**Motorised XY stage with a lift, for vacuum chambers**

**Who needs it**
- Research labs that move a sample or detector inside a closed vacuum chamber.
- We expect to sell 60 a year.

**Targets**
- Travel: 800 mm along, 300 mm across, 12 mm up.
- Speed: 50 mm/s on both level axes, 5 mm/s on the lift.
- Load: 18 kg, standing anywhere on the table's hole pattern.
- The load stays up when the current is off.
- Each level axis returns to a position within 0.02 mm.
- Size without leads: at most 1,250 x 700 mm, with the table's face at most 225 mm above the chamber floor when raised.
- Mass: at most 16 kg, so that two people can lift it in.
- Each axis signals both ends of its travel before it meets a stop. A broken wire must read as an end.

**What it must fit**
- Chamber floor: flat, with four M6 threads, 596 mm apart along and 108 mm across.
- Table: M4 threads, four by four, 25.4 mm apart.
- Chamber wall: four nine-pin D-sub connections.
- Controller, outside the chamber: three 24 V microstepping drivers of up to 3 A a phase, and 5 V limit inputs with pull-ups.
- Motors with standard NEMA faces.

**Environment**
- Vacuum: no trapped air, materials and grease that give off little gas, and no air to cool anything.
- The shorter level axis will also be sold for use in air. Leave places on it for dust covers.

**Who makes it**
- A small precision milling shop that assembles each unit by hand.
- No moulds or dies at this volume. Its tumbling barrel takes nothing half a metre long.

# The design

## What 18 kg does at the end of the stroke

The payload is 177 N. It may stand on a corner hole, 38.1 mm off the table's middle both ways. With the cross axis at its end, that is 188 mm from the long axis: 177 x 0.188 = 33 N m of roll on the long axis's guides. This case sizes the lower stages. The 225 mm height limit shapes the lift.

## Which axis goes where

| Choice | Option | At the brief's limits | Result |
|---|---|---|---|
| Order | Long axis below, cross axis, lift on top | 33 N m of roll | chosen |
| | Long axis on the cross axis | load 438 mm out, 78 N m | loses |
| Lift | Wedge with its motor lying flat | face at 199 mm raised | chosen |
| | Same motor and mount upright under the table | 137 + 78 + 6 + 12 = 233 mm | too high |
| Level drives | Screw, 6.35 mm a turn | 0.032 mm a full step | chosen |
| | Belt, 40 mm a turn | 0.2 mm a full step | too coarse for 0.02 mm |
| Long base | T-slot profile, 76.2 x 25.4 | about 2 kg | chosen |
| | Solid bar of that size | about 5 kg, stack near 17 kg | too heavy |

## A metre of rail on a sawn profile

The profile lies on the chamber floor, so the floor carries it along its whole length. Four angle feet hold it down. Two size 15 rails sit 50.8 mm apart in seats 0.6 mm deep, milled in one clamping so that they are parallel.

Four blocks carry the carriage. The worst takes 177/4 + 33,300/(2 x 50.8) + 6,740/(2 x 111) = 402 N from the payload, against a rating of 5.3 kN.

Length follows from travel: 1,005 mm less two 19 mm end blocks, a 146 mm carriage and 15 mm of stop screws leaves 806 mm. That is 800 and 3 mm over at each end.

## Keeping the cross axis straight

At the end of its travel, the cross axis carries the table's middle 107 mm beyond the long axis's carriage. With the load there, its 7 mm base alone would sag 177 x 107³/(3 x 69,000 x 2,230) = 0.47 mm. A 12.7 mm support plate underneath brings that to about 0.06 mm. In steel the plate would add some 3 kg and break the mass limit, so it is aluminium.

Two size 9 rails, 50 mm apart, carry four blocks. The worst takes 44 + 67 + 56 = 167 N of 1.86 kN.

## Three screws, all at 472 rpm

| Axis | Needs | Has |
|---|---|---|
| X, NEMA 23, 12.7 mm screw | 25 kg x 0.5 m/s² = 13 N, and drag | 0.6 N m x 2π x 0.45/6.35 mm = 267 N, taken as 260 N |
| Y, NEMA 17, 9.5 mm screw | about 10 N, and drag | 0.13 N m, 64 N |
| Lift, NEMA 17, 6.35 mm screw | 0.10 N m | 0.13 N m |

Torques are half the holding torque. A NEMA 17 would also move X; the larger motor is margin.

The X screw whirls at about 1,170 rpm (root 9.3 mm, 960 mm, pinned ends). A lead of 3.175 mm would need 945 rpm, too near that; 6.35 mm needs 472.

Each screw is held at its motor end by two flanged bearings, with a shim between the inner rings picked for 30 N of preload. The far ends of X and Y float, because over a metre and 30 K aluminium outgrows the steel screw by about 0.2 mm. Acetal nuts with spring-loaded fingers take up their own wear.

## Twelve millimetres of lift in a flat box

A screw pushes a wedge along two flat rails. Two sloping rails under the table's saddle ride on it, and an upright rail stops the table from following sideways.

The slope is 2 in 5:
- At 1 in 1 the motor would need 0.21 N m and has 0.13.
- At 1 in 5 the wedge would travel 60 mm, and the 89 mm between the walls leaves a 44 mm wedge only 45.
- At 2 in 5 it travels 30 mm. Thrust is 181 x 0.4 = 72 N, which takes 0.07 N m at a friction of 0.25, plus 0.03 for drag.

With the load over a corner hole, the worst block on the slope takes 44 + 80 + 203 = 327 N, and about 340 N with the wedge at its stops, of the 1,240 N it bears at rest. The single-start screw holds without current while its friction stays above 0.09.

## Nothing may trap air

Cap, button and stop screws are drilled through, and dowels in blind holes have an air flat. Grooves 0.5 mm deep vent counterbores and dowel holes that the next plate covers. Bearings and guides carry vacuum grease; the order for the cross axis's idle bearing, a plain 696, must still name it. The controller drops to 30% current at rest, which cuts a small motor from 9 W to 0.8 W.

## Pieces

| Pieces | Material | Process and what it asks |
|---|---|---|
| X base | aluminium 6063-T6 | sawn profile, rail seats milled |
| Feet, switch holders | aluminium 6061-T6 | sawn angle, drilled in a jig |
| End blocks, carriages, plates, brackets, mounts, table, lift end walls | aluminium 6061-T6 | milled from plate; inside corners of 3.3 mm where a 6.35 mm cutter works |
| Wedge, saddle | aluminium 6061-T6 | milled; slopes cut on an angle plate |
| Lift side walls | aluminium 5052-H32 | laser-cut, 3 mm |
| Flags | stainless 304 | laser-cut, 0.76 mm; one bent |
| Idle bush | phosphor bronze | turned, reamed |
| Spacers, bearing sleeve | stainless 303 | turned |
| Limit boards | FR4 | one board for all six places |

Small handled pieces are tumbled. The support plate and the cross axis's base are too long, so their milling programs break their edges. Guides, screws with nuts, bearings, motors, couplings, stops and plugs are bought.

## Ends of travel and leads

A flag enters an optical slot 1.5 mm past the travel on X and Y, and 1.5 mm before the stop. On the lift it trips 1 mm past the wedge's travel. The sensor's output must be low while the slot is clear, so that with the controller's pull-up a broken lead reads as an end.

PTFE leads end in four coded D-sub plugs. The lift's leads roll in a clipped loop beside the cross axis. In the chamber the user hangs the upper leads from a clamp above the middle of the long stroke.

## Building it and opening it again

1. Slide the T-nuts into the profile; fit feet, limits and rails.
2. Build each screw with its bearings on the bench; those of the level axes get their mount and motor there too.
3. Tighten each nut only when its slide runs on its rails. Its cradle leaves 0.25 mm all round, so it finds the screw's line.
4. Build the cross axis and the lift aside, then screw them on from above.

The cross axis comes off by four screws, which are free from above when its slide stands at one end. The lift's motor comes off from outside with the box closed.

## Check against the brief

- **Travel:** met, 800 x 300 x 12 mm.
- **Speed:** to be tested; torque at 472 rpm on 24 V is assumed.
- **18 kg anywhere:** met by the guide loads above; lift torque 0.10 of 0.13 N m, to be tested for friction.
- **Holds without current:** to be tested with a greased nut; if its friction falls below 0.09, the lift's motor needs a brake.
- **Return within 0.02 mm:** to be tested; it relies on microsteps, and 1.5 K in the X screw already shifts the far end 0.02 mm, so a correction for warmth has to be worked out.
- **Size:** met, 1,114 x 615 of 1,250 x 700 mm; face at 187 mm down, 199 of 225 mm raised.
- **Mass:** met by estimate, 13.5 of 16 kg.
- **End signals:** met for the ends, 1.5 mm before each stop; for a broken wire still open, until the sensor's order names its output.
- **Floor, table, plugs, drivers, motor faces:** met; foot holes 596 x 108 mm apart, sixteen M4 threads at 25.4 mm, four nine-pin plugs, NEMA 23 and 17; the X motor takes 2.8 of 3 A.
- **Vacuum:** vents are in place; the idle bearing's order must still name vacuum grease; gas from acetal, FR4, rubber stops and plugs, and the motors' heat in long runs, are to be tested.
- **Dust covers:** met, with slots in the carriage and threads in the end plates.
- **60 a year without moulds or dies:** met.

Trade-offs I accept:
- There are no encoders, so a lost step goes unseen until the next homing.
- Screw lead error may reach an estimated 0.5 mm over 800 mm.
- The rail seats thin the profile's slot lips to 1.6 mm. The worst block pulls up with 314 N; on a single T-nut that bends them to about 80 MPa, of some 170 that 6063-T6 bears.
- The X carriage has only 0.85 mm of metal beside its outer counterbores.
- Rims deep inside the profile stay square and are only brushed.

design.py (build123d, millimetres) builds the pieces and their assembly, and ends with product, the parts list, where each made piece names the folder of its shop programs. Its other words: bodies: what moves as one, the first standing still; joins: how the copies of a body hold; joints: a tree, each at 0 in the pose drawn; flexible: thin and springy; stops: copies that meet at the end of a range; loops: pins that close a linkage; couples: gears, screws, belts and cables; cables: drawn only; order: each copy with the way it comes from, and how far; show: about six seconds of the product at work; stands: false if it is held, hung or bolted down; mounted: what a wall, door or bench holds; along: threaded on before the wire is fixed; in_place: wound, tied or threaded where it sits; carries: the load of its use; yearly: how many are made in a year; spec: the ratings, loads, sizes and flows of such a product; drives: what moves each axis; tools: tool points with their payload; unit: two parts of one bought reducer or screw. Part 1 of 3:

FILE: design.py
"""Vacuum lead-screw stack: a long X stage, a crossing Y stage and a wedge lift."""

import math

from build123d import *


# ---------------------------------------------------------------- threads, screws, dowels
PITCH = {2: 0.4, 2.5: 0.45, 3: 0.5, 4: 0.7, 5: 0.8}
CLEAR = {2: 2.4, 2.5: 2.9, 3: 3.4, 4: 4.5, 5: 5.5}
CBORE = {2: 4.4, 2.5: 5, 3: 6, 4: 7.5, 5: 9.5}
HEAD = {2: 3.8, 2.5: 4.5, 3: 5.5, 4: 7, 5: 8.5}  # ISO 4762
KEY = {2: 1.5, 2.5: 2, 3: 2.5, 4: 3, 5: 4}
VENT = 0.25  # of the thread's diameter: every cap, button and stop screw is drilled through, for the vacuum
VENT_W, VENT_DEEP = 2.381, 0.5  # grooves let the air out of each counterbore and dowel hole that the next plate covers
RELIEF = 0.5  # beside a face that must not be touched
LEAD_IN = 0.4
DOWEL_D, DOWEL_L = 3, 8  # ISO 2338
DOWEL_TIGHT, DOWEL_SLIP, DOWEL_DEEP = 2.98, 3.03, 4.5
PLATE_T = 6.35
THREAD = dict(  # depths of the blind threads
    bumper=5, mount=7, x_motor=8, spare=8, stack=10.5, x_flag=6.5, x_nut=6, bracket=7.5, plate=7.2, cover=3.5, plate_side=4,
    bridge=7, y_flag=4.2, nut=7, z_nut=8, wall=6, ramp=4.3, table=6.3,
)
CORNER_R = 3.3  # inside corners that a 6.35 cutter leaves

# ---------------------------------------------------------------- ball guides
RAIL_15 = dict(w=15, h=12.5, waist=11.5, pitch=60, screw=4, head=7.5, sink=5.3, top=24, gap=4.5, block_w=34, across=26, deep=5.5)
RAIL_9 = dict(w=9, h=6.5, waist=7.4, pitch=20, screw=3, head=6, sink=3.5, top=10, gap=2, block_w=20, across=15, deep=3)
RAIL_7 = dict(w=7, h=4.8, waist=5.8, pitch=15, screw=2, head=4.2, sink=2.3, top=8, gap=1.5, block_w=17, across=12, deep=2.5)
BLOCK_15 = dict(RAIL_15, length=34.5, steel=23, along=0)
BAND_H, BAND_DEEP = 6, 0.8  # the flanks of a size 15 block are set back under a ground band
CAP_SCREWS, GREASE_PORT, CAP_HOLE = [(-12.5, 12), (12.5, 12)], (0, 18.5), (4.5, 1)  # in each of its end caps
BLOCK_9 = dict(RAIL_9, length=28.9, steel=18.9, along=10)
BLOCK_7 = dict(RAIL_7, length=22.5, steel=13.5, along=8)
# Each pair of rails lies in seats that are milled in one clamping, pushed against their +y flanks
SEAT_DEEP, SEAT_PLAY, BLOCK_FLOAT = 0.6, 0.05, 0.3

# ---------------------------------------------------------------- drive lines
# Flanged bearings F608 and F696, NEMA 23 and 17 faces, Acme screws 1/2-8, 3/8-16 and 1/4-16.
LARGE = dict(
    bore=8, outer=22, width=7, flange=25, flange_t=1.5, ring=12, spacer=11.5, fine=1, nut_af=13, nut_t=4,
    screw=12.7, root=9.3, pitch=3.175, end=6.35, collar=11.5, collar_l=2,
    barrel=20, barrel_l=30, hub=20, ear_t=5, ears=28, ear_span=36, ear_w=20, ear_screw=3, bush=5,
    coupling=25, coupling_l=30, coupling_at=14, clamp=3, clamp_at=7.5, clamp_seat=3,
    side=56.4, length=56, holes=47.14, pilot=38.1, boss=1.6, shaft=21, front=6, rear=12, corner=3, mount_l=49,
)
SMALL = dict(
    bore=6, outer=15, width=5, flange=17, flange_t=1.2, ring=8.9, spacer=8.6, fine=0.75, nut_af=10, nut_t=3,
    screw=9.525, root=7.7, pitch=1.5875, end=5, collar=7.7, collar_l=2,
    barrel=15.9, barrel_l=22, hub=18, ear_t=4, ears=21.7, ear_span=27.7, ear_w=8, ear_screw=2.5, bush=4,
    coupling=19, coupling_l=25, coupling_at=11, clamp=2.5, clamp_at=5.8, clamp_seat=2.5,
    side=42.3, length=34, holes=31, pilot=22, boss=2, shaft=20, front=8, rear=9, corner=4.5, mount_l=44.45,
)
FINE = dict(SMALL, screw=6.35, root=4.5, collar=8.6, collar_l=1.2, barrel=12, barrel_l=16, hub=16, ear_t=3, ears=25.4, ear_span=32)  # the lift's
SPACER_T, SPACER_PLAY, NECK_L = 2, 0.1, 2
# The jam nuts clamp the inner rings on a shim, and in X on a sleeve too. It is picked to suit the pair, which then has 30 N of preload at any torque
SHIM_T, SHIM_WALL = 0.4, 1
CLAMP_IN, BEAM_RELIEF = 3.5, 1  # the couplings' hubs are two CLAMP_IN long; under the beams the bore clears a shaft by BEAM_RELIEF
COARSE_LEAD, FINE_LEAD = 6.35, 1.5875
PILOT_PLAY, NUT_PLAY, RING_TIGHT, RING_SLIP = 0.04, 0.25, 0.01, 0.02
BUMPER_D, BUMPER_SHORT, BUMPER_LONG, BUMPER_STUD, BUMPER_TIP = 7, 5, 10, 4, (6, 1.5)  # steel, with a rubber tip
STOP_D, STOP_L, STOP_TIGHT, STOP_SLEEVE = 5, 12, 4.98, 8  # the Y stops: ISO 2338 pins in rubber sleeves
OVERRUN, TRIP = 3, 1.5  # past the nominal travel: to the bumper, to the limit

# ---------------------------------------------------------------- limit board, with the slot sensor at its origin
BOARD_T, BOARD_X, BOARD_Y = 1, (-12.5, 10), (-3.5, 12)
BOARD_HOLES, BOARD_HOLE_D = [(-3, 9), (3, 9)], 2.2
SENSOR_L, SENSOR_W, SENSOR_H, SENSOR_SLOT, SENSOR_FLOOR = 4, 5, 4, 2, 1.2
SOCKET_X, SOCKET_Y, SOCKET_L, SOCKET_W, SOCKET_H, HOUSING_L = -9.6, 5.5, 4.2, 5, 2.9, 2.4  # JST SH, three ways
SOCKET_MOUTH = ((-SOCKET_L / 2, 0.5), (-1.9, 1.9), (0.5, 2.4))
FLAG_T, FLAG_GAP = 0.76, 0.6

# ---------------------------------------------------------------- X stage
X_TRAVEL = 800
PROFILE_W, PROFILE_H, SLOT_PITCH = 76.2, 25.4, 25.4  # one-inch T-slot series, 1 x 3
SLOT_W, SLOT_LIP, SLOT_ROOM, SLOT_SIDE, SLOT_FLOOR, SLOT_DEEP, PROFILE_CORE = 6.5, 2.2, 14.2, 3.6, 5.6, 8.2, 5.2
VOID = [(0, 10.3), (2.9, 10.3), (2.9, 8.2), (8.2, 2.9), (8.2, 0)]  # a quarter of each hollow
TNUT_L, TNUT_W, TNUT_T = 14, 9.6, 3.2
TNUT_BOSS = {4: (6.3, 1), 5: (6.3, 1.4)}  # the tongue stands between the lips, which the rails' seats leave thinner
X_START, X_END = -508, 497
X_RAIL_L, X_RAIL_HOLES = 955, 16
X_AXIS_Z = 42.5
X_RAIL_Z = PROFILE_H - SEAT_DEEP
X_BLOCK_TOP = X_RAIL_Z + RAIL_15["top"]
END_T, END_H, END_CHAMFER, END_SINK = 19, 30, 3, 5.5  # both end blocks
END_AXIS = X_AXIS_Z - PROFILE_H
SLEEVE_L = END_T - 2 * (LARGE["width"] - LARGE["flange_t"]) - SHIM_T
TENON_W, TENON_H = 6.4, 1.5
END_BUMPER, XC_BUMPERS = (-17, 26.7), [(-30, 3.5), (30, 3.5)]  # one on the idle block, two on the carriage
X_MOUNT_SCREWS, X_MOUNT_SINK = [(y, z) for y in (-17.5, 17.5) for z in (-7, 7)], 4.5
X_MOUNT_DOWELS = [(-18.5, 0), (18.5, 0)]
X_MOUNT_FLANGE, X_MOUNT_CHAMFER, X_CHAMBER, X_PILOT_DEEP, MOUNT_NECK = 10, 1.5, 30, 2.5, 4
X_WINDOW, WINDOW_TO = (22, 28, 24), 4  # width, length, middle, and how near the axis it is cut; under the coupling
BUSH_D, BUSH_FLANGE, BUSH_FLANGE_T, BUSH_CHAMFER, BUSH_TIGHT, JOURNAL_PLAY = 14, 20, 4, 0.5, 0.045, 0.07  # the bore closes 0.02 when the bush is pressed in
FOOT_X, FOOT_LEG, FOOT_W, ANGLE_T, FOOT_HOLE, FOOT_HOLE_AT = 298, 25.4, 22, 3.175, 6.6, 16
HOLDER_LEG, HOLDER_W, HOLDER_TOP = 19.05, 26, 23.2  # the X blocks pass over the sensors that these carry
STACK_X = 57.5
XC_L, XC_W, XC_SHOULDER, XC_RISER_L, XC_H = 146, 86, 26, 86, 35.7
XC_BLOCK_X, XC_SPARE_X, XC_SINK = 55.5, 46.5, 5.5
XC_TUNNEL_W, XC_TUNNEL_H = 16, 5.2
X_CRADLE_W = LARGE["barrel"] + 2 * NUT_PLAY
XC_POCKETS = [((-14, 36), X_CRADLE_W), ((-14, 4), LARGE["ear_span"] + 1)]  # from, to and width, for the nut and for its flange
XC_ROWS = [side * SLOT_PITCH + k * RAIL_15["across"] / 2 for side in (-1, 1) for k in (-1, 1)]
STACK_SCREWS, STACK_DOWELS = [(x, y) for x in (-14.5, 14.5) for y in (-30, 30)], [(0, -30), (0, 30)]  # the screws lie between the Y rails
NB_L, NB_W, NB_H, NB_SCREW_X, NB_SINK = 24, 35, 20.8, 17, 11.7  # nut bracket
NB_FLANK, NB_FOOT_W = 10, 24  # below its flanks it narrows, clear of the rails
NB_AXIS = X_AXIS_Z - X_BLOCK_TOP
X_FLAG_L, X_FLAG_R, X_FLAG_SCREWS = 20, 1, [(-5.5, 7), (5.5, 7)]
X_FLAG_Z = (HOLDER_TOP + BOARD_T + SENSOR_FLOOR + FLAG_GAP - X_BLOCK_TOP, 12)
X_SENSOR_Y = XC_W / 2 + FLAG_T / 2
X_HIGH = X_END - END_T - BUMPER_SHORT - XC_L / 2  # the carriage's middle at each bumper
X_LOW = X_HIGH - X_TRAVEL - 2 * OVERRUN
X_SENSORS = [X_LOW + OVERRUN - TRIP - X_FLAG_L / 2, X_HIGH - OVERRUN + TRIP + X_FLAG_L / 2]

# ---------------------------------------------------------------- Y stage: its x runs toward the motor, its z starts at the rails' seats
Y_TRAVEL, Y_POSE = 300, 25
Y_L, Y_W, Y_BASE_T = 537, 78, 7
Y_UNDER = SEAT_DEEP - Y_BASE_T
SUPPORT_W, SUPPORT_T, SUPPORT_TAPER, SUPPORT_SINK = 96, 12.7, 58, 5.7
LEDGE_HOLES = [(x, y) for x in (-133.35, -44.45, 44.45, 133.35) for y in (-43.5, 43.5)]
Y_RAIL_Y, Y_RAIL_L = 25, 520
Y_RAIL_HOLES = [-245 + k * RAIL_9["pitch"] for k in range(26)]
Y_BASE_SCREWS = [(x, y) for x in (-215, -135, -55, 65, 145, 225) for y in (-Y_RAIL_Y, Y_RAIL_Y)]
Y_BASE_SINK, Y_BASE_DOWELS = 6.3, [(-115, -Y_RAIL_Y), (125, -Y_RAIL_Y)]
WAY_W, WAY_Y, WAY_MOUTH = 9.525, 8.5, 276  # a straight way in the support plate, through which a lead and its plug can be drawn
WAYS = [(-205, 5), (240, 10)]  # from where, how deep: its end dips under the motor mount
END_CLIP, CLIP_EDGE = (264, 24), 4.5
WIRE_SLOTS, WIRE_SLOT_L, WIRE_SLOT_W = [(-198, WAY_Y), (243, WAY_Y)], 20, 4.5
Y_AXIS_Z = RAIL_9["top"]
YP_T, YP_H, YP_CHAMFER = 8, 21, 2  # both end plates
YP_AXIS, YP_X = Y_AXIS_Z - SEAT_DEEP, Y_L / 2 - YP_T / 2
YP_SCREW_Y, YP_DOWEL_Y, YP_COVER_Y, YP_SIDE_Z, IDLE_POCKET = 34, 25, 32, 13, 6
M3_SINK = 3.35
MOUNT_SCREWS, MOUNT_SINK = [(y, z) for y in (-15.5, 15.5) for z in (-5, 5)], 3.5
MOUNT_DOWELS, MOUNT_STEP = [(-18, 0), (18, 0)], YP_AXIS  # below its step the mount stands clear of the base and the support plate
MOTOR_GRIP, WINDOW = 21, (18, 26, 23.5)  # window: width, length, middle; under the coupling
YC_L, YC_W, YC_H, YC_WALL_H = 91, 92, 11, 12.2
YC_GROOVE_Y, YC_GROOVE_W, YC_GROOVE_Z = 38, 3.175, 5  # the slot for the standard version's dust cover
YC_RIB_W, YC_RIB_H, YC_BLOCK_X, YC_SINK = 28, 7.5, 30, 3.5  # the screws take 2.5 of the 3 that the steel blocks are tapped
BRIDGE_T, BRIDGE_SINK = 4.76, 2.76
BRIDGE_SCREWS = [(x, y) for x in (-39, -13, 13, 39) for y in (-42.7, 42.7)]
ADAPTER_SCREWS, ADAPTER_SINK, ADAPTER_DOWELS = [(x, y) for x in (-25.4, 25.4) for y in (-25.4, 25.4)], 4.35, [(-25.4, 0), (25.4, 0)]
Y_SENSOR_X, Y_SENSOR_Y, Y_STOP_Y = 220, (YC_RIB_W + FLAG_T) / 2, -12.3  # the flag lies flat against the rib, just outside the nut's ears
Y_REACH = Y_TRAVEL / 2 + OVERRUN
Y_STOP_X = Y_REACH + YC_L / 2 + STOP_SLEEVE / 2
Y_FLAG_L = 2 * (Y_SENSOR_X - Y_TRAVEL / 2 - TRIP)
Y_FLAG_LOW = SEAT_DEEP + BOARD_T + SENSOR_FLOOR + FLAG_GAP - Y_AXIS_Z
Y_FLAG_TOP, Y_FLAG_TAB, Y_FLAG_TAB_Y, Y_FLAG_R = -2.4, 24, 27, 0.8
Y_FLAG_SCREWS = [(-7, 22), (7, 22)]

# ---------------------------------------------------------------- lift: z starts under its base
Z_TRAVEL, Z_OVERRUN, SLOPE = 12, 1, 0.4
RAMP = math.degrees(math.atan(SLOPE))
FLANGE_L, LIFT_L, LIFT_IN, LIFT_H, WALL_T, SIDE_T = 133.4, 108, 106.2, 43.5, 9.5, 3.04
WALL_X, FLANGE_CHAMFER, ADAPTER_W = (LIFT_L - WALL_T) / 2, 1.5, LIFT_IN + 2 * SIDE_T
Z_AXIS_Z, MOUNT_NOTCH, BEARING_SINK = 21.65, 60, WALL_T - YP_T
LUG_SPAN, LUG_TIP, LUG_T = 66, 20, 5  # the lift's motor mount is screwed on from outside, by two lugs
LUG_SCREWS, LUG_DOWELS = [(y, z) for y in (-28, 28) for z in (-6.5, 6.5)], [(-28, 0), (28, 0)]
FLANGE_SCREWS = [(x, y) for x in (-60.3, 60.3) for y in (-48.5, 48.5)]
LIFT_DOWELS = [(-20, -15), (20, 15)]
WALL_SCREW_Y, WALL_DOWEL_Y, SIDE_SCREW_Z = 42, 21, (15, 39)
DUCT_X, DUCT_W, DUCT_DEEP, DUCT_NOTCH = 37, 6.35, 4.5, 6.5
Z_BUMPERS = [(-34, Z_AXIS_Z), (34, Z_AXIS_Z)]  # a pair on each wall, level with the screw, so that a stall twists nothing
Z_SENSORS, Z_SENSOR_Z, Z_TRIP = (-15, 23), 22.2, 1  # the wedge trips a limit 1 past its travel, and meets the bumpers 1.5 later
Z_RAIL_L, Z_RAIL_HOLES = 86, [k * RAIL_7["pitch"] for k in range(-2, 3)]
FLAT_RAIL_Y, FLAT_SPAN, RAMP_RAIL_Y, RAMP_SPAN = 39.6, 28, 21, 25  # each rail has two blocks, a span apart
FLAT_RAIL_Z = PLATE_T - SEAT_DEEP
RAIL_PIT = ((-44, -31), 10, 3)  # from, to, width, depth: the low ends of the sloping rails dip into the base
WEDGE_X = Z_TRAVEL / 2 / SLOPE  # the wedge's middle with the table down
WEDGE_L, WEDGE_LOW, WEDGE_TOP, WEDGE_SEAT = 44, 8, 35, 23.9
WING_Z, WING_W, WING_T, WING_GRIP = FLAT_RAIL_Z + RAIL_7["top"], 97.2, 4.5, 3
CHEEK_Y, PAD_Y, PAD_Z = 37.2, 42.5, Z_SENSOR_Z - FLAG_T / 2
# The blocks at +y lie against shoulders of the wedge; those at -y float until the lift has been run through by hand.
FLANK_Y, LANE_Y = FLAT_RAIL_Y - RAIL_7["block_w"] / 2, RAMP_RAIL_Y + RAIL_7["block_w"] / 2
SPINE_Y, SPINE_FROM, LANE_T = 12.2, -2, 8  # between the two sloping lanes a spine bridges the nut
WEDGE_FLANKS = (BLOCK_FLOAT - FLANK_Y, FLANK_Y)
LANES, UNDER_LANES = [(-LANE_Y - BLOCK_FLOAT, -SPINE_Y), (SPINE_Y, LANE_Y)], [(-29.3, -SPINE_Y), (SPINE_Y, 29.3)]
Z_CRADLE_W, Z_NUT_TURN, NUT_ACCESS_D = FINE["barrel"] + 2 * NUT_PLAY, 45, 5.5
Z_FLAG_X = (Z_SENSORS[0] + WEDGE_X + Z_TRIP, Z_SENSORS[1] - WEDGE_X - Z_TRIP)
Z_FLAG_ROOT, Z_FLAG_SCREWS, Z_FLAG_SET = ((-4, 12), 37.5, 43), [(0, -40.2), (8, -40.2)], 1.2  # its slots centre the travel between the bumpers
Z_FLAG_EDGE = LIFT_IN / 2 - BOARD_T - SENSOR_FLOOR - FLAG_GAP
TABLE_Z, TABLE_L, TABLE_W, GRID = 43.8, 86.4, 104.8, 25.4
TABLE_NOTCH = (6.5, 11, 3.8, 1.8)  # depth, width, height, corner; clears the upright rail
TABLE_HOLES = [(x * GRID / 2, y * GRID / 2) for x in (-3, -1, 1, 3) for y in (-3, -1, 1, 3)]
SADDLE_X, SADDLE_W, SADDLE_TUNNEL, SADDLE_WEB = (-39.5, 34), 57, 31, 6
SKIRT_L, SKIRT_IN, SKIRT_OUT, SKIRT_H = 50, SADDLE_W + 0.04, SADDLE_W + 10, 7  # the table lies on the saddle and is screwed to its sides
SKIRT_SCREWS = [(x, -SKIRT_H / 2) for x in (-19, 19)]
UP_RAIL_L, UP_RAIL_Z, UP_BLOCK_Z = 38, 26.5, 20.25
UP_RAIL_X, UP_RAIL_HOLES = WALL_T - LIFT_L / 2 - SEAT_DEEP, [-RAIL_7["pitch"] / 2, RAIL_7["pitch"] / 2]
GB_FACE = UP_RAIL_X + RAIL_7["top"]  # guide bracket
GB_X, GB_Z, GB_W, GB_SINK = (GB_FACE - 1.5, GB_FACE + 10.5), (13, TABLE_Z - SADDLE_WEB), 21, 6.5
GB_CHANNEL, BRACKET_SCREWS = RAIL_7["block_w"] + SEAT_PLAY, [(-32, -6), (-32, 6)]

# ---------------------------------------------------------------- leads
CLIP_RING, CLIP_T, CLIP_W = (-8.6, -2.4, 4.8), 0.5, 8  # ring: across, down, bore; it hangs over an edge
X_CLIP, LIFT_CLIP = (CLIP_EDGE - END_AXIS, 23), (FLANGE_L / 2 - CLIP_EDGE, 39)
LOOP_TIP = 170  # the rolling loop of the lift's leads
RETURN_L, RETURN_Z, CORNER_ROOM = 18, -7, 3  # they turn back under the ledge, and swing wide of the support plate's corner
DSUB_W, DSUB_H = 30.8, 12.5  # D-sub shell size E, nine pins
DSUB_PINS = [(k * 1.385, 1.42) for k in range(-4, 5, 2)] + [(k * 1.385, -1.42) for k in range(-3, 4, 2)]
X_KEY, UPPER_KEY = 5, 9  # the coded places of the X plugs and of the upper stages' plugs
PLUG_PLACES = [(600, 62, 0), (625, 96, 0), (26, 482, -28), (14, 410, 152)]  # x, y, heading: X motor, X limits, upper limits, upper motors
TIE_AT, TIE_WAY, TIE_BORE = (8, 331, 102), (-2, -0.5, -1), 6
COIL_CENTRES, COIL_R, COIL_TURN = [(-74, 318, 56), (-24, 312, 30)], 22, -33
CORE_D, LIMIT_D, SLEEVE_D, X_SLEEVE_D = 1, 0.65, 2.8, 3.5  # PTFE cores of 26 and 30 AWG; four cores in a sleeve
WIDEST_BEND, VOID_Y = 25, SLOT_PITCH / 2

DOWN = (Align.CENTER, Align.CENTER, Align.MAX)
UP = (Align.CENTER, Align.CENTER, Align.MIN)


# ================================================================ features
def cut(d, deep):
    """A flat-bottomed hole at each current location, into the face."""
    Cylinder(d / 2, deep, align=DOWN, mode=Mode.SUBTRACT)


def drilled(d, deep):
    cut(d, deep)
    with Locations((0, 0, -deep)):
        Cone(0, d / 2, 0.3 * d, align=DOWN, mode=Mode.SUBTRACT)


def tapped(size, deep):
    """A blind thread; its drill goes two pitches further."""
    cut(size, deep)
    drilled(size - PITCH[size], deep + 2 * PITCH[size])


def sunk(size, sink, through):
    cut(CBORE[size], sink)
    cut(CLEAR[size], through)


def seat(d, deep):
    """A reamed or bored hole with its lead-in."""
    cut(d, deep)
    Cone(d / 2, d / 2 + LEAD_IN, LEAD_IN, align=DOWN, mode=Mode.SUBTRACT)


def dowel_hole(d):
    seat(d, DOWEL_DEEP)
    drilled(DOWEL_D - 0.2, DOWEL_DEEP + 1)


def slab(x, y, z, mode=Mode.ADD):
    """A box between three pairs of coordinates."""
    with Locations((sum(x) / 2, sum(y) / 2, sum(z) / 2)):
        Box(abs(x[1] - x[0]), abs(y[1] - y[0]), abs(z[1] - z[0]), mode=mode)


def rail_seats(rail, length, z, places):
    """Seats that end just past their rails."""
    with BuildSketch(Plane.XY.offset(z)) as seats:
        with Locations(*places):
            RectangleRounded(length + 2 * CORNER_R, rail["w"] + SEAT_PLAY, CORNER_R)
    return seats.sketch


def vents(z, grooves):
    """Air grooves, each between two points, to be sunk into a face."""
    with BuildSketch(Plane.XY.offset(z)) as paths:
        for a, b in grooves:
            SlotCenterPoint((Vector(a) + Vector(b)) / 2, b, VENT_W)
    return paths.sketch


def both(size):
    return (-size / 2, size / 2)


def facing(way, points):
    """Places on a face, with z along its outward normal."""
    return [Location(Plane(origin=p, z_dir=way)) for p in points]


def top(z, points):
    return facing((0, 0, 1), [(x, y, z) for x, y in points])


def under(z, points):
    return facing((0, 0, -1), [(x, y, z) for x, y in points])


def end(way, x, points, z0=0):
    return facing((way, 0, 0), [(x, y, z0 + z) for y, z in points])


def flank(way, y, points):
    return facing((0, way, 0), [(x, y, z) for x, z in points])


def flanks(width, points):
    return flank(-1, -width / 2, points) + flank(1, width / 2, points)


def pair(y):
    return [(0, -y), (0, y)]


def ears(line, turn=0):
    return [(u * math.cos(math.radians(turn)), u * math.sin(math.radians(turn))) for u in both(line["ears"])]


def square(pitch):
    return [(x, y) for x in both(pitch) for y in both(pitch)]


def block_holes(block, centres=((0, 0),)):
    rows = both(block["along"]) if block["along"] else (0,)
    return [(x + u, y + v) for x, y in centres for u in rows for v in both(block["across"])]


def board_holes(x, y, turn=1):
    return [(x + turn * u, y + turn * v) for u, v in BOARD_HOLES]


def ramp(x):
    """The wedge's slope, with the wedge's middle at x."""
    return Location((x, 0, WEDGE_SEAT), (0, -RAMP, 0))


X_BLOCKS = [(x, y) for x in (-XC_BLOCK_X, XC_BLOCK_X) for y in (-SLOT_PITCH, SLOT_PITCH)]
X_RAIL_SCREWS = [(k - (X_RAIL_HOLES - 1) / 2) * RAIL_15["pitch"] for k in range(X_RAIL_HOLES)]
XC_SPARES = [(x, y) for x in (-XC_SPARE_X, XC_SPARE_X) for y in XC_ROWS]
END_SCREWS = pair(SLOT_PITCH)
NB_SCREWS = [(NB_SCREW_X, y) for y in both(LARGE["ears"])]
SUPPORT_SCREWS, SUPPORT_DOWELS = [(y, -x) for x, y in STACK_SCREWS], [(y, -x) for x, y in STACK_DOWELS]
BRIDGE_DOWELS = [(y, -x) for x, y in ADAPTER_DOWELS]
Y_RAIL_SCREWS = [(x, y) for y in (-Y_RAIL_Y, Y_RAIL_Y) for x in Y_RAIL_HOLES]
Y_BLOCKS = [(x, y) for x in (-YC_BLOCK_X, YC_BLOCK_X) for y in (-Y_RAIL_Y, Y_RAIL_Y)]
Y_BOARD_SCREWS = [p for x in (-Y_SENSOR_X, Y_SENSOR_X) for p in board_holes(x, Y_SENSOR_Y, -1)]
Y_STOPS = [(-Y_STOP_X, Y_STOP_Y), (Y_STOP_X, Y_STOP_Y)]
YP_SCREWS = [(x, y) for x in (-YP_X, YP_X) for y in (-YP_SCREW_Y, YP_SCREW_Y)]
YP_DOWELS = [(x, y) for x in (-YP_X, YP_X) for y in (-YP_DOWEL_Y, YP_DOWEL_Y)]
WALL_SCREWS = [(x, y) for x in (-WALL_X, WALL_X) for y in (-WALL_SCREW_Y, WALL_SCREW_Y)]
WALL_DOWELS = [(x, y) for x in (-WALL_X, WALL_X) for y in (-WALL_DOWEL_Y, WALL_DOWEL_Y)]
SIDE_SCREWS = [(x, z) for x in (-WALL_X, WALL_X) for z in SIDE_SCREW_Z]
Z_BOARD_SCREWS = [(x + u, Z_SENSOR_Z - v) for x in Z_SENSORS for u, v in BOARD_HOLES]
FLAT_RAIL_SCREWS = [(x, y) for y in (-FLAT_RAIL_Y, FLAT_RAIL_Y) for x in Z_RAIL_HOLES]
RAMP_RAIL_SCREWS = [(x, y) for y in (-RAMP_RAIL_Y, RAMP_RAIL_Y) for x in Z_RAIL_HOLES]
FLAT_BLOCKS = [(x, y) for x in both(FLAT_SPAN) for y in (-FLAT_RAIL_Y, FLAT_RAIL_Y)]
RAMP_BLOCKS = [(x, y) for x in both(RAMP_SPAN) for y in (-RAMP_RAIL_Y, RAMP_RAIL_Y)]
WING_SCREWS, LANE_SCREWS = block_holes(BLOCK_7, FLAT_BLOCKS), block_holes(BLOCK_7, RAMP_BLOCKS)
SADDLE_SEAT = ramp(WEDGE_X) * Pos(-WEDGE_X / math.cos(math.radians(RAMP)), 0, RAIL_7["top"])  # behind the sloping rails
Z_EARS = ears(FINE, Z_NUT_TURN)
GB_SCREWS = [(y, UP_BLOCK_Z + z) for z, y in block_holes(BLOCK_7)]
XC_VENTS = [((0, XC_W / 2 + VENT_W), STACK_DOWELS[0]), *[((XC_RISER_L / 2 + VENT_W, y), (x, y)) for x, y in NB_SCREWS]]
Y_BASE_VENTS = [((x, -Y_W / 2 - VENT_W), (x, y)) for x, y in YP_SCREWS[1::2] + Y_BASE_DOWELS]
BRIDGE_VENTS = [((YC_L / 2 + VENT_W, y), (x, y)) for x, y in BRIDGE_SCREWS[:2]]
LIFT_VENTS = [((LIFT_L / 2 + VENT_W, 0), (-WALL_X, 0)), WALL_SCREWS[:2], WALL_SCREWS[2:]]
LUG_VENTS = [((LUG_SPAN / 2, SMALL["holes"] / 2), (-SMALL["holes"] / 2, SMALL["holes"] / 2))]
SADDLE_VENTS = [((SADDLE_X[0] - VENT_W, y), (x, y)) for x, y in BRACKET_SCREWS]


# ================================================================ X stage
def slot_outline():
    """One T-slot: (across, depth) from lip to lip."""
    half = [(SLOT_W / 2, 0), (SLOT_W / 2, SLOT_LIP), (SLOT_ROOM / 2, SLOT_LIP), (SLOT_ROOM / 2, SLOT_SIDE), (SLOT_FLOOR / 2, SLOT_DEEP)]
    return [(-a, d) for a, d in half] + half[::-1]


def profile_outline():
    """The profile's rim about its middle, anticlockwise."""
    w, h, c, slots = PROFILE_W / 2, PROFILE_H / 2, 1, (-SLOT_PITCH, 0, SLOT_PITCH)
    half = [(c - w, -h), *[(y + a, d - h) for y in slots for a, d in slot_outline()], (w - c, -h), (w, c - h), *[(w - d, a) for a, d in slot_outline()], (w, h - c)]
    return half + [(-y, -z) for y, z in half]


def profile_voids():
    half = VOID[1:-1] + [(y, -z) for y, z in VOID[-2:0:-1]]
    ring = (half + [(-y, -z) for y, z in half])[::-1]
    return [[(middle + y, z) for y, z in ring] for middle in both(SLOT_PITCH)]


def make_x_base():
    with BuildPart() as base:
        with BuildSketch(Plane.YZ):
            Polygon(*profile_outline(), align=None)
            for void in profile_voids():
                Polygon(*void, align=None, mode=Mode.SUBTRACT)
            with GridLocations(SLOT_PITCH, 1, 3, 1):
                Circle(PROFILE_CORE / 2, mode=Mode.SUBTRACT)
        extrude(amount=X_END - X_START)
        extrude(rail_seats(RAIL_15, X_RAIL_L, PROFILE_H / 2, [(-X_START, y) for _, y in pair(SLOT_PITCH)]), amount=-SEAT_DEEP, mode=Mode.SUBTRACT)
    return base.part


def make_foot():
    with BuildPart() as foot:
        slab(both(FOOT_W), (0, FOOT_LEG), (0, ANGLE_T))
        slab(both(FOOT_W), (0, ANGLE_T), (0, FOOT_LEG))
        with Locations(*top(ANGLE_T, [(0, FOOT_HOLE_AT)])):  # for the chamber's M6 bolt
            cut(FOOT_HOLE, ANGLE_T)
        with Locations(*flank(1, ANGLE_T, [(0, PROFILE_H / 2)])):
            cut(CLEAR[5], ANGLE_T)
    return foot.part


HOLDER_SCREW = HOLDER_TOP - PROFILE_H / 2
HOLDER_HOLES = board_holes(0, X_SENSOR_Y - PROFILE_W / 2)


def make_switch_holder():
    with BuildPart() as holder:  # fitted upside down: its outer face carries a limit board
        slab(both(HOLDER_W), (0, HOLDER_LEG), (0, ANGLE_T))
        slab(both(HOLDER_W), (0, ANGLE_T), (0, HOLDER_LEG))
        with Locations(*under(0, HOLDER_HOLES)):
            cut(2, ANGLE_T)
        with Locations(*flank(1, ANGLE_T, [(0, HOLDER_SCREW)])):
            cut(CLEAR[5], ANGLE_T)
    return holder.part


def end_block_outline():
    w, c, t = PROFILE_W / 2, END_CHAMFER, TENON_W / 2
    half = [(t, -TENON_H), (t, 0), (w, 0), (w, END_H - c), (w - c, END_H)]
    return half + [(-y, z) for y, z in half[::-1]]


def end_block(bore):
    """Stands across the profile, keyed into its middle slot."""
    with BuildPart() as block:
        with BuildSketch(Plane.YZ):
            Polygon(*end_block_outline(), align=None)
        extrude(amount=END_T / 2, both=True)
        with Locations(*end(1, END_T / 2, [(0, END_AXIS)]), *end(-1, -END_T / 2, [(0, END_AXIS)])):
            seat(bore, END_T)
        with Locations(*top(END_H, END_SCREWS)):
            sunk(5, END_SINK, END_H)
    return block.part


def make_x_idle_block():
    with BuildPart() as block:
        add(end_block(BUSH_D))
        with Locations(*end(1, END_T / 2, [END_BUMPER])):
            tapped(3, THREAD["bumper"])
    return block.part


def make_x_motor_block():
    with BuildPart() as block:
        add(end_block(LARGE["outer"] - RING_TIGHT))
        with Locations(*end(-1, -END_T / 2, X_MOUNT_SCREWS, END_AXIS)):
            sunk(4, X_MOUNT_SINK, END_T)
        with Locations(*end(-1, -END_T / 2, X_MOUNT_DOWELS, END_AXIS)):
            cut(DOWEL_TIGHT, END_T)
        with Locations(*end(1, END_T / 2, X_MOUNT_DOWELS, END_AXIS)):
            seat(DOWEL_TIGHT, END_T)
    return block.part


def make_idle_bush():
    with BuildPart() as bush:
        Cylinder(BUSH_FLANGE / 2, BUSH_FLANGE_T, align=DOWN)
        Cylinder((BUSH_D + BUSH_TIGHT) / 2, END_T, align=UP)
        rims = bush.edges().filter_by(GeomType.CIRCLE).group_by(Axis.Z)
        chamfer(rims[0] + rims[-1], BUSH_CHAMFER)
        with Locations(*top(END_T, [(0, 0)]), *under(-BUSH_FLANGE_T, [(0, 0)])):
            seat(LARGE["bore"], END_T + BUSH_FLANGE_T)
    return bush.part


def mount_outline(side, corner):
    h = side / 2
    half = [(corner - h, -h), (h - corner, -h), (h, corner - h), (h, h - corner)]
    return half + [(-x, -y) for x, y in half]


def make_x_motor_mount():
    """Along z from the end block to the motor; -y is down."""
    length, side = LARGE["mount_l"], LARGE["side"]
    with BuildPart() as mount:
        with BuildSketch():
            Polygon(*mount_outline(side, X_MOUNT_CHAMFER), align=None)
        extrude(amount=length)
        slab(both(side), (-side / 2, -END_AXIS), (0, length - X_MOUNT_FLANGE), Mode.SUBTRACT)
        with Locations(*top(length, [(0, 0)])):
            seat(LARGE["pilot"] + PILOT_PLAY, X_PILOT_DEEP)  # NEMA 23 pilot
            cut(X_CHAMBER, length - MOUNT_NECK)
        with Locations(*under(0, [(0, 0)])):
            cut(LARGE["flange"] + RELIEF, MOUNT_NECK)
        with Locations(*under(0, X_MOUNT_DOWELS)):
            dowel_hole(DOWEL_SLIP)
        with Locations(*top(length, square(LARGE["holes"]))):
            cut(4, THREAD["x_motor"])
            drilled(4 - PITCH[4], X_MOUNT_FLANGE + 1)
        with Locations(*under(0, X_MOUNT_SCREWS)):
            tapped(4, THREAD["mount"])
        with Locations(*end(1, side / 2, [X_CLIP])):
            tapped(4, THREAD["mount"])
        with BuildSketch(Plane.XZ.offset(END_AXIS)):
            with Locations((0, X_WINDOW[2])):
                RectangleRounded(*X_WINDOW[:2], CORNER_R)
        extrude(amount=WINDOW_TO - END_AXIS, mode=Mode.SUBTRACT)
    return mount.part


def make_x_carriage():
    with BuildPart() as carriage:
        Box(XC_L, XC_W, XC_SHOULDER, align=UP)
        Box(XC_RISER_L, XC_W, XC_H, align=UP)
        Box(XC_L, XC_TUNNEL_W, XC_TUNNEL_H, align=UP, mode=Mode.SUBTRACT)
        with BuildSketch():  # room for the nut
            for (a, b), wide in XC_POCKETS:
                with Locations(((a + b) / 2, 0)):
                    RectangleRounded(b - a, wide, CORNER_R)
        extrude(amount=XC_TUNNEL_H, mode=Mode.SUBTRACT)
        extrude(vents(XC_H, XC_VENTS), amount=-VENT_DEEP, mode=Mode.SUBTRACT)
        with Locations(*top(XC_SHOULDER, block_holes(BLOCK_15, X_BLOCKS))):
            sunk(4, XC_SINK, XC_SHOULDER)
        with Locations(*top(XC_SHOULDER, XC_SPARES)):
            tapped(4, THREAD["spare"])
        with Locations(*top(XC_H, NB_SCREWS)):
            sunk(4, NB_SINK, XC_H)
        with Locations(*top(XC_H, STACK_SCREWS)):
            tapped(5, THREAD["stack"])
        with Locations(*top(XC_H, STACK_DOWELS)):
            dowel_hole(DOWEL_TIGHT)
        with Locations(*flank(1, XC_W / 2, X_FLAG_SCREWS)):
            tapped(3, THREAD["x_flag"])
        with Locations(*end(1, XC_L / 2, XC_BUMPERS)):
            tapped(3, THREAD["bumper"])
    return carriage.part


def nut_bracket_outline():
    half = [(NB_FOOT_W / 2, -NB_H), (NB_W / 2, -NB_FLANK), (NB_W / 2, 0)]
    return half + [(-y, z) for y, z in half[::-1]]


def make_nut_bracket():
    with BuildPart() as bracket:
        with BuildSketch(Plane.YZ):
            Polygon(*nut_bracket_outline(), align=None)
        extrude(amount=NB_L)
        with BuildSketch(Plane.YZ):  # an open cradle: the nut finds its own line before it is tightened
            with Locations((0, NB_AXIS)):
                Circle(X_CRADLE_W / 2)
                Rectangle(X_CRADLE_W, NB_H, align=(Align.CENTER, Align.MIN))
        extrude(amount=NB_L, mode=Mode.SUBTRACT)
        with Locations(*end(-1, 0, ears(LARGE), NB_AXIS)):
            tapped(3, THREAD["x_nut"])
        with Locations(*top(0, NB_SCREWS)):
            tapped(4, THREAD["bracket"])
    return bracket.part


def make_x_flag():
    with BuildPart() as flag:
        with BuildSketch():
            with Locations((0, sum(X_FLAG_Z) / 2)):
                RectangleRounded(X_FLAG_L, X_FLAG_Z[1] - X_FLAG_Z[0], X_FLAG_R)
            with Locations(*X_FLAG_SCREWS):
                Circle(CLEAR[3] / 2, mode=Mode.SUBTRACT)
        extrude(amount=FLAG_T)
    return flag.part


# ================================================================ Y stage
def support_outline():
    x, w = Y_L / 2, SUPPORT_W / 2
    half = [(SUPPORT_TAPER - x, -w), (x - SUPPORT_TAPER, -w), (x, -Y_W / 2), (x, Y_W / 2)]
    return half + [(-a, -b) for a, b in half]


def make_support_plate():
    with BuildPart() as plate:
        with BuildSketch():
            Polygon(*support_outline(), align=None)
        extrude(amount=SUPPORT_T)
        for start, deep in WAYS:
            with BuildSketch(Plane.XY.offset(SUPPORT_T)):
                SlotCenterPoint(((start + WAY_MOUTH) / 2, WAY_Y), (WAY_MOUTH, WAY_Y), WAY_W)
            extrude(amount=-deep, mode=Mode.SUBTRACT)
        with Locations(*top(SUPPORT_T, SUPPORT_SCREWS)):
            sunk(5, SUPPORT_SINK, SUPPORT_T)
        with Locations(*top(SUPPORT_T, [*LEDGE_HOLES, END_CLIP])):  # for cable clips
            cut(4, SUPPORT_T)
        with Locations(*top(SUPPORT_T, Y_BASE_DOWELS)):
            dowel_hole(DOWEL_TIGHT)
        with Locations(*under(0, SUPPORT_DOWELS)):
            seat(DOWEL_SLIP, SUPPORT_T)
        with Locations(*under(0, Y_BASE_SCREWS)):
            sunk(4, Y_BASE_SINK, SUPPORT_T)
    return plate.part


def make_y_base():
    with BuildPart() as base:
        slab(both(Y_L), both(Y_W), (Y_UNDER, SEAT_DEEP))
        with Locations((0, -Y_RAIL_Y), (0, Y_RAIL_Y)):  # seats with shoulders for the size 9 rails
            Box(Y_L, RAIL_9["w"] + SEAT_PLAY, SEAT_DEEP, align=UP, mode=Mode.SUBTRACT)
        with Locations(*top(SEAT_DEEP, Y_RAIL_SCREWS)):
            cut(3, Y_BASE_T)
        with Locations(*top(SEAT_DEEP, Y_STOPS)):
            seat(STOP_TIGHT, Y_BASE_T)
        with Locations(*top(SEAT_DEEP, Y_BASE_SCREWS)):
            cut(4, Y_BASE_T)
        with Locations(*top(SEAT_DEEP, Y_BOARD_SCREWS)):
            cut(2, Y_BASE_T)
        with Locations(*top(SEAT_DEEP, YP_DOWELS)):
            cut(DOWEL_TIGHT, Y_BASE_T)
        with Locations(*under(Y_UNDER, Y_BASE_DOWELS)):
            seat(DOWEL_SLIP, Y_BASE_T)
        with Locations(*under(Y_UNDER, YP_SCREWS)):
            sunk(3, M3_SINK, Y_BASE_T)
        with Locations(*top(SEAT_DEEP, SUPPORT_SCREWS)):  # the stage is screwed to the X carriage through these
            cut(CBORE[5], Y_BASE_T)
        extrude(vents(Y_UNDER, Y_BASE_VENTS), amount=VENT_DEEP, mode=Mode.SUBTRACT)
        with BuildSketch(Plane.XY.offset(SEAT_DEEP)):
            with Locations(*WIRE_SLOTS):
                SlotOverall(WIRE_SLOT_L, WIRE_SLOT_W)
        extrude(amount=-Y_BASE_T, mode=Mode.SUBTRACT)
    return base.part


def y_plate_outline():
    w, c = Y_W / 2, YP_CHAMFER
    return [(-w, 0), (w, 0), (w, YP_H - c), (w - c, YP_H), (c - w, YP_H), (-w, YP_H - c)]


def y_plate():
    with BuildPart() as plate:
        with BuildSketch(Plane.YZ):
            Polygon(*y_plate_outline(), align=None)
        extrude(amount=YP_T / 2, both=True)
        with Locations(*under(0, pair(YP_SCREW_Y))):
            tapped(3, THREAD["plate"])
        with Locations(*under(0, pair(YP_DOWEL_Y))):
            dowel_hole(DOWEL_SLIP)
        with Locations(*top(YP_H, pair(YP_COVER_Y))):  # for the standard version's covers
            tapped(2.5, THREAD["cover"])
        with Locations(*flanks(Y_W, [(0, YP_SIDE_Z)])):
            tapped(3, THREAD["plate_side"])
    return plate.part


def make_y_motor_plate():
    with BuildPart() as plate:
        add(y_plate())
        with Locations(*end(1, YP_T / 2, [(0, YP_AXIS)]), *end(-1, -YP_T / 2, [(0, YP_AXIS)])):
            seat(SMALL["outer"] - RING_TIGHT, YP_T)
        with Locations(*end(-1, -YP_T / 2, MOUNT_SCREWS, YP_AXIS)):
            sunk(3, MOUNT_SINK, YP_T)
        with Locations(*end(1, YP_T / 2, MOUNT_DOWELS, YP_AXIS)):
            seat(DOWEL_TIGHT, YP_T)
    return plate.part


def make_y_idle_plate():
    with BuildPart() as plate:
        add(y_plate())
        with Locations(*end(1, YP_T / 2, [(0, YP_AXIS)])):  # the bearing floats in it
            seat(SMALL["outer"] + RING_SLIP, IDLE_POCKET)
    return plate.part


def small_mount(lugs=False):
    """Along z from the bearing plate to the motor; -y is down."""
    length, side = SMALL["mount_l"], SMALL["side"]
    with BuildPart() as mount:
        with BuildSketch():
            Polygon(*mount_outline(side, SMALL["corner"]), align=None)
        extrude(amount=length)
        if lugs:
            with BuildSketch():
                Polygon(*lug_outline(), align=None)
            extrude(amount=LUG_T)
        with Locations(*top(length, [(0, 0)])):
            seat(SMALL["pilot"] + PILOT_PLAY, length - MOUNT_NECK)  # NEMA 17 pilot
        with Locations(*under(0, [(0, 0)])):
            cut(SMALL["flange"] + RELIEF, MOUNT_NECK)
        with Locations(*under(0, square(SMALL["holes"]))):
            sunk(3, length - MOTOR_GRIP, length)
        with BuildSketch(Plane.XZ.offset(side / 2)):
            with Locations((0, WINDOW[2])):
                RectangleRounded(*WINDOW[:2], CORNER_R)
        extrude(amount=WINDOW_TO - side / 2, mode=Mode.SUBTRACT)
    return mount.part


def make_motor_mount():
    side = SMALL["side"]
    with BuildPart() as mount:
        add(small_mount())
        slab(both(side), (-side / 2, -MOUNT_STEP), (0, RELIEF), Mode.SUBTRACT)
        with Locations(*under(0, MOUNT_SCREWS)):
            tapped(3, THREAD["mount"])
        with Locations(*under(0, MOUNT_DOWELS)):
            dowel_hole(DOWEL_SLIP)
    return mount.part


CRADLE_W = SMALL["barrel"] + 2 * NUT_PLAY


def make_y_carriage():
    """z = 0 lies on the blocks, level with the screw."""
    with BuildPart() as carriage:
        Box(YC_L, YC_W, YC_WALL_H, align=UP)
        Box(YC_L, YC_RIB_W, YC_RIB_H, align=DOWN)
        slab(both(YC_L), (-YC_GROOVE_Y, YC_GROOVE_Y), (YC_H, YC_WALL_H), Mode.SUBTRACT)
        with Locations((0, -YC_GROOVE_Y, YC_GROOVE_Z), (0, YC_GROOVE_Y, YC_GROOVE_Z)):
            Box(YC_L, YC_GROOVE_W, YC_WALL_H, align=UP, mode=Mode.SUBTRACT)
        slab(both(YC_L), both(CRADLE_W), (-YC_RIB_H, CRADLE_W / 2), Mode.SUBTRACT)
        with Locations(*top(YC_H, block_holes(BLOCK_9, Y_BLOCKS))):
            sunk(3, YC_SINK, YC_H)
        with Locations(*top(YC_WALL_H, BRIDGE_SCREWS)):
            tapped(2.5, THREAD["bridge"])
        with Locations(*under(0, Y_FLAG_SCREWS)):
            tapped(2, THREAD["y_flag"])
        with Locations(*end(-1, -YC_L / 2, ears(SMALL))):
            tapped(2.5, THREAD["nut"])
    return carriage.part


def make_bridge():
    with BuildPart() as bridge:
        Box(YC_L, YC_W, BRIDGE_T, align=UP)
        with Locations(*top(BRIDGE_T, BRIDGE_SCREWS)):
            sunk(2.5, BRIDGE_SINK, BRIDGE_T)
        with Locations(*top(BRIDGE_T, ADAPTER_SCREWS)):
            cut(4, BRIDGE_T)
        with Locations(*top(BRIDGE_T, BRIDGE_DOWELS)):
            seat(DOWEL_TIGHT, BRIDGE_T)
        extrude(vents(BRIDGE_T, BRIDGE_VENTS), amount=-VENT_DEEP, mode=Mode.SUBTRACT)
    return bridge.part


def make_y_flag():
    # A long blade under the carriage, hung from a tab between the blocks
    y, t, r = Y_SENSOR_Y - FLAG_T / 2, FLAG_T, Y_FLAG_R
    with BuildPart() as flag:
        with BuildSketch(Plane.YZ) as section:
            Polygon((y, Y_FLAG_LOW), (y + t, Y_FLAG_LOW), (y + t, -t), (Y_FLAG_TAB_Y, -t), (Y_FLAG_TAB_Y, 0), (y, 0), align=None)
            fillet(section.vertices().sort_by_distance((y + t, -t, 0))[0], r)
            fillet(section.vertices().sort_by_distance((y, 0, 0))[0], r + t)
        extrude(amount=Y_FLAG_TAB / 2, both=True)
        slab(both(Y_FLAG_L), (y, y + t), (Y_FLAG_LOW, Y_FLAG_TOP))
        with Locations(*top(0, Y_FLAG_SCREWS)):
            cut(CLEAR[2], t)
    return flag.part


# ================================================================ lift
def make_adapter():
    with BuildPart() as plate:
        Box(FLANGE_L, ADAPTER_W, PLATE_T, align=UP)
        chamfer(plate.edges().filter_by(Axis.Z), FLANGE_CHAMFER)
        with Locations(*top(PLATE_T, ADAPTER_SCREWS)):
            sunk(4, ADAPTER_SINK, PLATE_T)
        with Locations(*top(PLATE_T, FLANGE_SCREWS)):
            cut(4, PLATE_T)
        with Locations(*top(PLATE_T, LIFT_DOWELS)):
            seat(DOWEL_TIGHT, PLATE_T)
        with Locations(*under(0, ADAPTER_DOWELS)):
            seat(DOWEL_SLIP, PLATE_T)
    return plate.part


def make_lift_base():
    (a, b), wide, deep = RAIL_PIT
    with BuildPart() as base:
        Box(FLANGE_L, LIFT_IN, PLATE_T, align=UP)
        chamfer(base.edges().filter_by(Axis.Z), FLANGE_CHAMFER)
        with BuildSketch():  # room for the motor mount
            with Locations((LIFT_L / 2 - RELIEF, 0)):
                RectangleRounded(MOUNT_NOTCH, MOUNT_NOTCH, CORNER_R, align=(Align.MIN, Align.CENTER))
        extrude(amount=PLATE_T, mode=Mode.SUBTRACT)
        extrude(rail_seats(RAIL_7, Z_RAIL_L, PLATE_T, pair(FLAT_RAIL_Y)), amount=-SEAT_DEEP, mode=Mode.SUBTRACT)
        with BuildSketch(Plane.XY.offset(PLATE_T)):
            with Locations(*[((a + b) / 2, y) for _, y in pair(RAMP_RAIL_Y)]):
                RectangleRounded(b - a, wide, CORNER_R)
        extrude(amount=-deep, mode=Mode.SUBTRACT)
        extrude(vents(0, LIFT_VENTS), amount=VENT_DEEP, mode=Mode.SUBTRACT)
        with Locations((DUCT_X, 0, PLATE_T)):  # the limit leads cross under the wedge
            Box(DUCT_W, LIFT_IN, DUCT_DEEP, align=DOWN, mode=Mode.SUBTRACT)
        with Locations(*top(PLATE_T, FLANGE_SCREWS)):
            cut(CLEAR[4], PLATE_T)
        with Locations(*top(PLATE_T, [LIFT_CLIP])):
            cut(4, PLATE_T)
        with Locations(*top(PLATE_T, FLAT_RAIL_SCREWS)):
            cut(2, PLATE_T)
        with Locations(*top(PLATE_T, WALL_DOWELS)):
            seat(DOWEL_TIGHT, PLATE_T)
        with Locations(*under(0, LIFT_DOWELS)):
            seat(DOWEL_SLIP, PLATE_T)
        with Locations(*under(0, WALL_SCREWS)):
            sunk(3, M3_SINK, PLATE_T)
    return base.part


def lift_wall(inward):
    with BuildPart() as wall:
        slab(both(WALL_T), both(LIFT_IN), (PLATE_T, LIFT_H))
        with Locations(*under(PLATE_T, pair(WALL_SCREW_Y)), *flanks(LIFT_IN, [(0, z) for z in SIDE_SCREW_Z])):
            tapped(3, THREAD["wall"])
        with Locations(*under(PLATE_T, pair(WALL_DOWEL_Y))):
            dowel_hole(DOWEL_SLIP)
        with Locations(*end(inward, inward * WALL_T / 2, Z_BUMPERS)):
            tapped(3, THREAD["bumper"])
    return wall.part

def make_motor_wall():
    with BuildPart() as wall:
        add(lift_wall(-1))
        with Locations(*end(-1, -WALL_T / 2, [(0, Z_AXIS_Z)])):
            cut(SMALL["flange"] + RELIEF, BEARING_SINK)
        with Locations(*end(1, WALL_T / 2, [(0, Z_AXIS_Z)]), *end(-1, BEARING_SINK - WALL_T / 2, [(0, Z_AXIS_Z)])):
            seat(SMALL["outer"] - RING_TIGHT, YP_T)
        with Locations(*end(1, WALL_T / 2, Z_EARS, Z_AXIS_Z)):  # the nut's screws are driven through these once the wedge runs true
            cut(NUT_ACCESS_D, WALL_T)
        with Locations(*end(1, WALL_T / 2, LUG_SCREWS, Z_AXIS_Z)):
            cut(3, WALL_T)
        with Locations(*end(1, WALL_T / 2, LUG_DOWELS, Z_AXIS_Z)):
            seat(DOWEL_TIGHT, WALL_T)
    return wall.part


def lug_outline():
    h, x = SMALL["side"] / 2, SMALL["side"] / 2 - SMALL["corner"]
    half = [(-x, -h), (x, -h), (LUG_SPAN / 2, -LUG_TIP / 2), (LUG_SPAN / 2, LUG_TIP / 2)]
    return half + [(-u, -v) for u, v in half]


def make_lift_motor_mount():
    with BuildPart() as mount:
        add(small_mount(lugs=True))
        with Locations(*under(0, LUG_SCREWS)):
            cut(CLEAR[3], LUG_T)
        with Locations(*under(0, LUG_DOWELS)):
            seat(DOWEL_SLIP, LUG_T)
        extrude(vents(0, LUG_VENTS), amount=VENT_DEEP, mode=Mode.SUBTRACT)
    return mount.part


def make_guide_wall():
    with BuildPart() as wall:
        add(lift_wall(1))
        slab((WALL_T / 2 - SEAT_DEEP, WALL_T / 2), both(RAIL_7["w"] + SEAT_PLAY), (0, LIFT_H), Mode.SUBTRACT)  # sets the rail plumb
        with Locations(*end(1, WALL_T / 2, [(0, z) for z in UP_RAIL_HOLES], UP_RAIL_Z)):
            cut(2, WALL_T)
    return wall.part


def make_side_wall():
    with BuildPart() as wall:
        with BuildSketch():
            Rectangle(LIFT_L, LIFT_H, align=(Align.CENTER, Align.MIN))
            with Locations((DUCT_X, 0)):  # way out for the limit leads
                SlotOverall(2 * DUCT_NOTCH, DUCT_W, rotation=90, mode=Mode.SUBTRACT)
            with Locations(*SIDE_SCREWS):
                Circle(CLEAR[3] / 2, mode=Mode.SUBTRACT)
            with Locations(*Z_BOARD_SCREWS):
                Circle(1, mode=Mode.SUBTRACT)
        extrude(amount=SIDE_T)
    return wall.part


def make_wedge():
    """A block with a wing on each flat rail and a sloping lane under each rail of the saddle."""
    x = both(WEDGE_L)
    with BuildPart() as wedge:
        slab(x, WEDGE_FLANKS, (WEDGE_LOW, WING_Z))
        for width, high in ((WING_W, WING_Z + WING_T), (2 * PAD_Y, PAD_Z), (2 * CHEEK_Y, WEDGE_TOP)):
            slab(x, both(width), (WING_Z, high))
        slab(x, both(Z_CRADLE_W), (0, Z_AXIS_Z + Z_CRADLE_W / 2), Mode.SUBTRACT)
        with Locations(ramp(0)):
            for lane in LANES:
                slab(both(2 * WEDGE_L), lane, (0, WEDGE_TOP), Mode.SUBTRACT)
            for lane in UNDER_LANES:
                slab(both(2 * WEDGE_L), lane, (-WEDGE_TOP, -LANE_T), Mode.SUBTRACT)
            slab((-WEDGE_L, SPINE_FROM), both(2 * SPINE_Y), (0, WEDGE_TOP), Mode.SUBTRACT)  # clears the guide bracket
            with Locations(*top(0, LANE_SCREWS)):
                cut(CLEAR[2], LANE_T)
        with Locations(*top(WEDGE_TOP, WING_SCREWS)):
            sunk(2, WEDGE_TOP - WING_Z - WING_GRIP, WEDGE_TOP - WING_Z)
        with Locations(*top(PAD_Z, Z_FLAG_SCREWS)):
            cut(2, PAD_Z - WING_Z)
        with Locations(*end(1, WEDGE_L / 2, Z_EARS, Z_AXIS_Z)):
            tapped(2.5, THREAD["z_nut"])
    return wedge.part


def saddle_outline():
    at = (SADDLE_SEAT * Pos(0, 0, -SEAT_DEEP)).position
    return [*[(x, at.Z + SLOPE * (x - at.X)) for x in SADDLE_X], *[(x, TABLE_Z) for x in SADDLE_X[::-1]]]


def make_saddle():
    """Two sloping ribs, each with a rail, under a web."""
    with BuildPart() as saddle:
        with BuildSketch(Plane.XZ):
            Polygon(*saddle_outline(), align=None)
        extrude(amount=SADDLE_W / 2, both=True)
        slab(SADDLE_X, both(SADDLE_TUNNEL), (0, TABLE_Z - SADDLE_WEB), Mode.SUBTRACT)  # clears the wedge's spine
        with Locations(SADDLE_SEAT):
            with Locations(*pair(RAMP_RAIL_Y)):
                Box(Z_RAIL_L, RAIL_7["w"] + SEAT_PLAY, 2 * SEAT_DEEP, align=DOWN, mode=Mode.SUBTRACT)
            with Locations(*under(0, RAMP_RAIL_SCREWS)):
                tapped(2, THREAD["ramp"])
        with Locations(*top(TABLE_Z, BRACKET_SCREWS)):
            sunk(3, M3_SINK, SADDLE_WEB)
        extrude(vents(TABLE_Z, SADDLE_VENTS), amount=-VENT_DEEP, mode=Mode.SUBTRACT)
        with Locations(*flanks(SADDLE_W, [(x, TABLE_Z + z) for x, z in SKIRT_SCREWS])):
            tapped(3, THREAD["table"])
    return saddle.part


def make_guide_bracket():
    """Hangs from the saddle's web, where it floats until the five rails run in line."""
    with BuildPart() as bracket:
        slab(GB_X, both(GB_W), GB_Z)
        slab((GB_X[0], GB_FACE), both(GB_CHANNEL), GB_Z, Mode.SUBTRACT)
        with Locations(*end(1, GB_X[1], GB_SCREWS)):
            sunk(2, GB_SINK, GB_X[1] - GB_FACE)
        with Locations(*top(GB_Z[1], BRACKET_SCREWS)):
            tapped(3, THREAD["table"])
    return bracket.part


def make_table():
    deep, wide, high, corner = TABLE_NOTCH
    with BuildPart() as table:
        Box(TABLE_L, TABLE_W, PLATE_T, align=UP)
        Box(SKIRT_L, SKIRT_OUT, SKIRT_H, align=DOWN)
        Box(SKIRT_L, SKIRT_IN, SKIRT_H, align=DOWN, mode=Mode.SUBTRACT)
        with BuildSketch():
            with Locations((-TABLE_L / 2, 0)):
                RectangleRounded(2 * deep, wide, corner)
        extrude(amount=high, mode=Mode.SUBTRACT)
        with Locations(*top(PLATE_T, TABLE_HOLES)):  # M4 on a one-inch grid, for the load
            cut(4, PLATE_T)
        with Locations(*flanks(SKIRT_OUT, SKIRT_SCREWS)):
            cut(CLEAR[3], (SKIRT_OUT - SKIRT_IN) / 2)
    return table.part


def z_flag_outline():
    (a, b), ((u, v), inner, outer) = Z_FLAG_X, Z_FLAG_ROOT
    return [(a, -Z_FLAG_EDGE), (b, -Z_FLAG_EDGE), (b, -outer), (v, -outer), (v, -inner), (u, -inner), (u, -outer), (a, -outer)]


def make_z_flag():
    with BuildPart() as flag:
        with BuildSketch():
            Polygon(*z_flag_outline(), align=None)
            with Locations(*Z_FLAG_SCREWS):
                SlotCenterToCenter(Z_FLAG_SET, CLEAR[2], mode=Mode.SUBTRACT)
        extrude(amount=FLAG_T)
    return flag.part


# ================================================================ small made pieces
def spacer(line, length=SPACER_T):
    with BuildPart() as ring:
        Cylinder(line["spacer"] / 2, length, align=UP)
        Hole((line["bore"] + SPACER_PLAY) / 2)
    return ring.part


def make_large_spacer():
    return spacer(LARGE)


def make_small_spacer():
    return spacer(SMALL)


def make_bearing_sleeve():
    return spacer(LARGE, SLEEVE_L)


def make_limit_board():
    with BuildPart() as board:
        slab(BOARD_X, BOARD_Y, (0, BOARD_T))
        with Locations(*top(BOARD_T, BOARD_HOLES)):
            cut(BOARD_HOLE_D, BOARD_T)
    return board.part


# ================================================================ bought pieces
def make_cap_screw(size, length):
    with BuildPart() as screw:
        Cylinder(HEAD[size] / 2, size, align=UP)
        Cylinder(size / 2, length, align=DOWN)
        rims = screw.edges().filter_by(GeomType.CIRCLE).group_by(Axis.Z)
        chamfer(rims[0] + rims[-1], size / 10)
        with BuildSketch(Plane.XY.offset(size)):
            RegularPolygon(KEY[size] / 2, 6, major_radius=False)
        extrude(amount=-0.55 * size, mode=Mode.SUBTRACT)
        Hole(VENT * size / 2)
    return screw.part
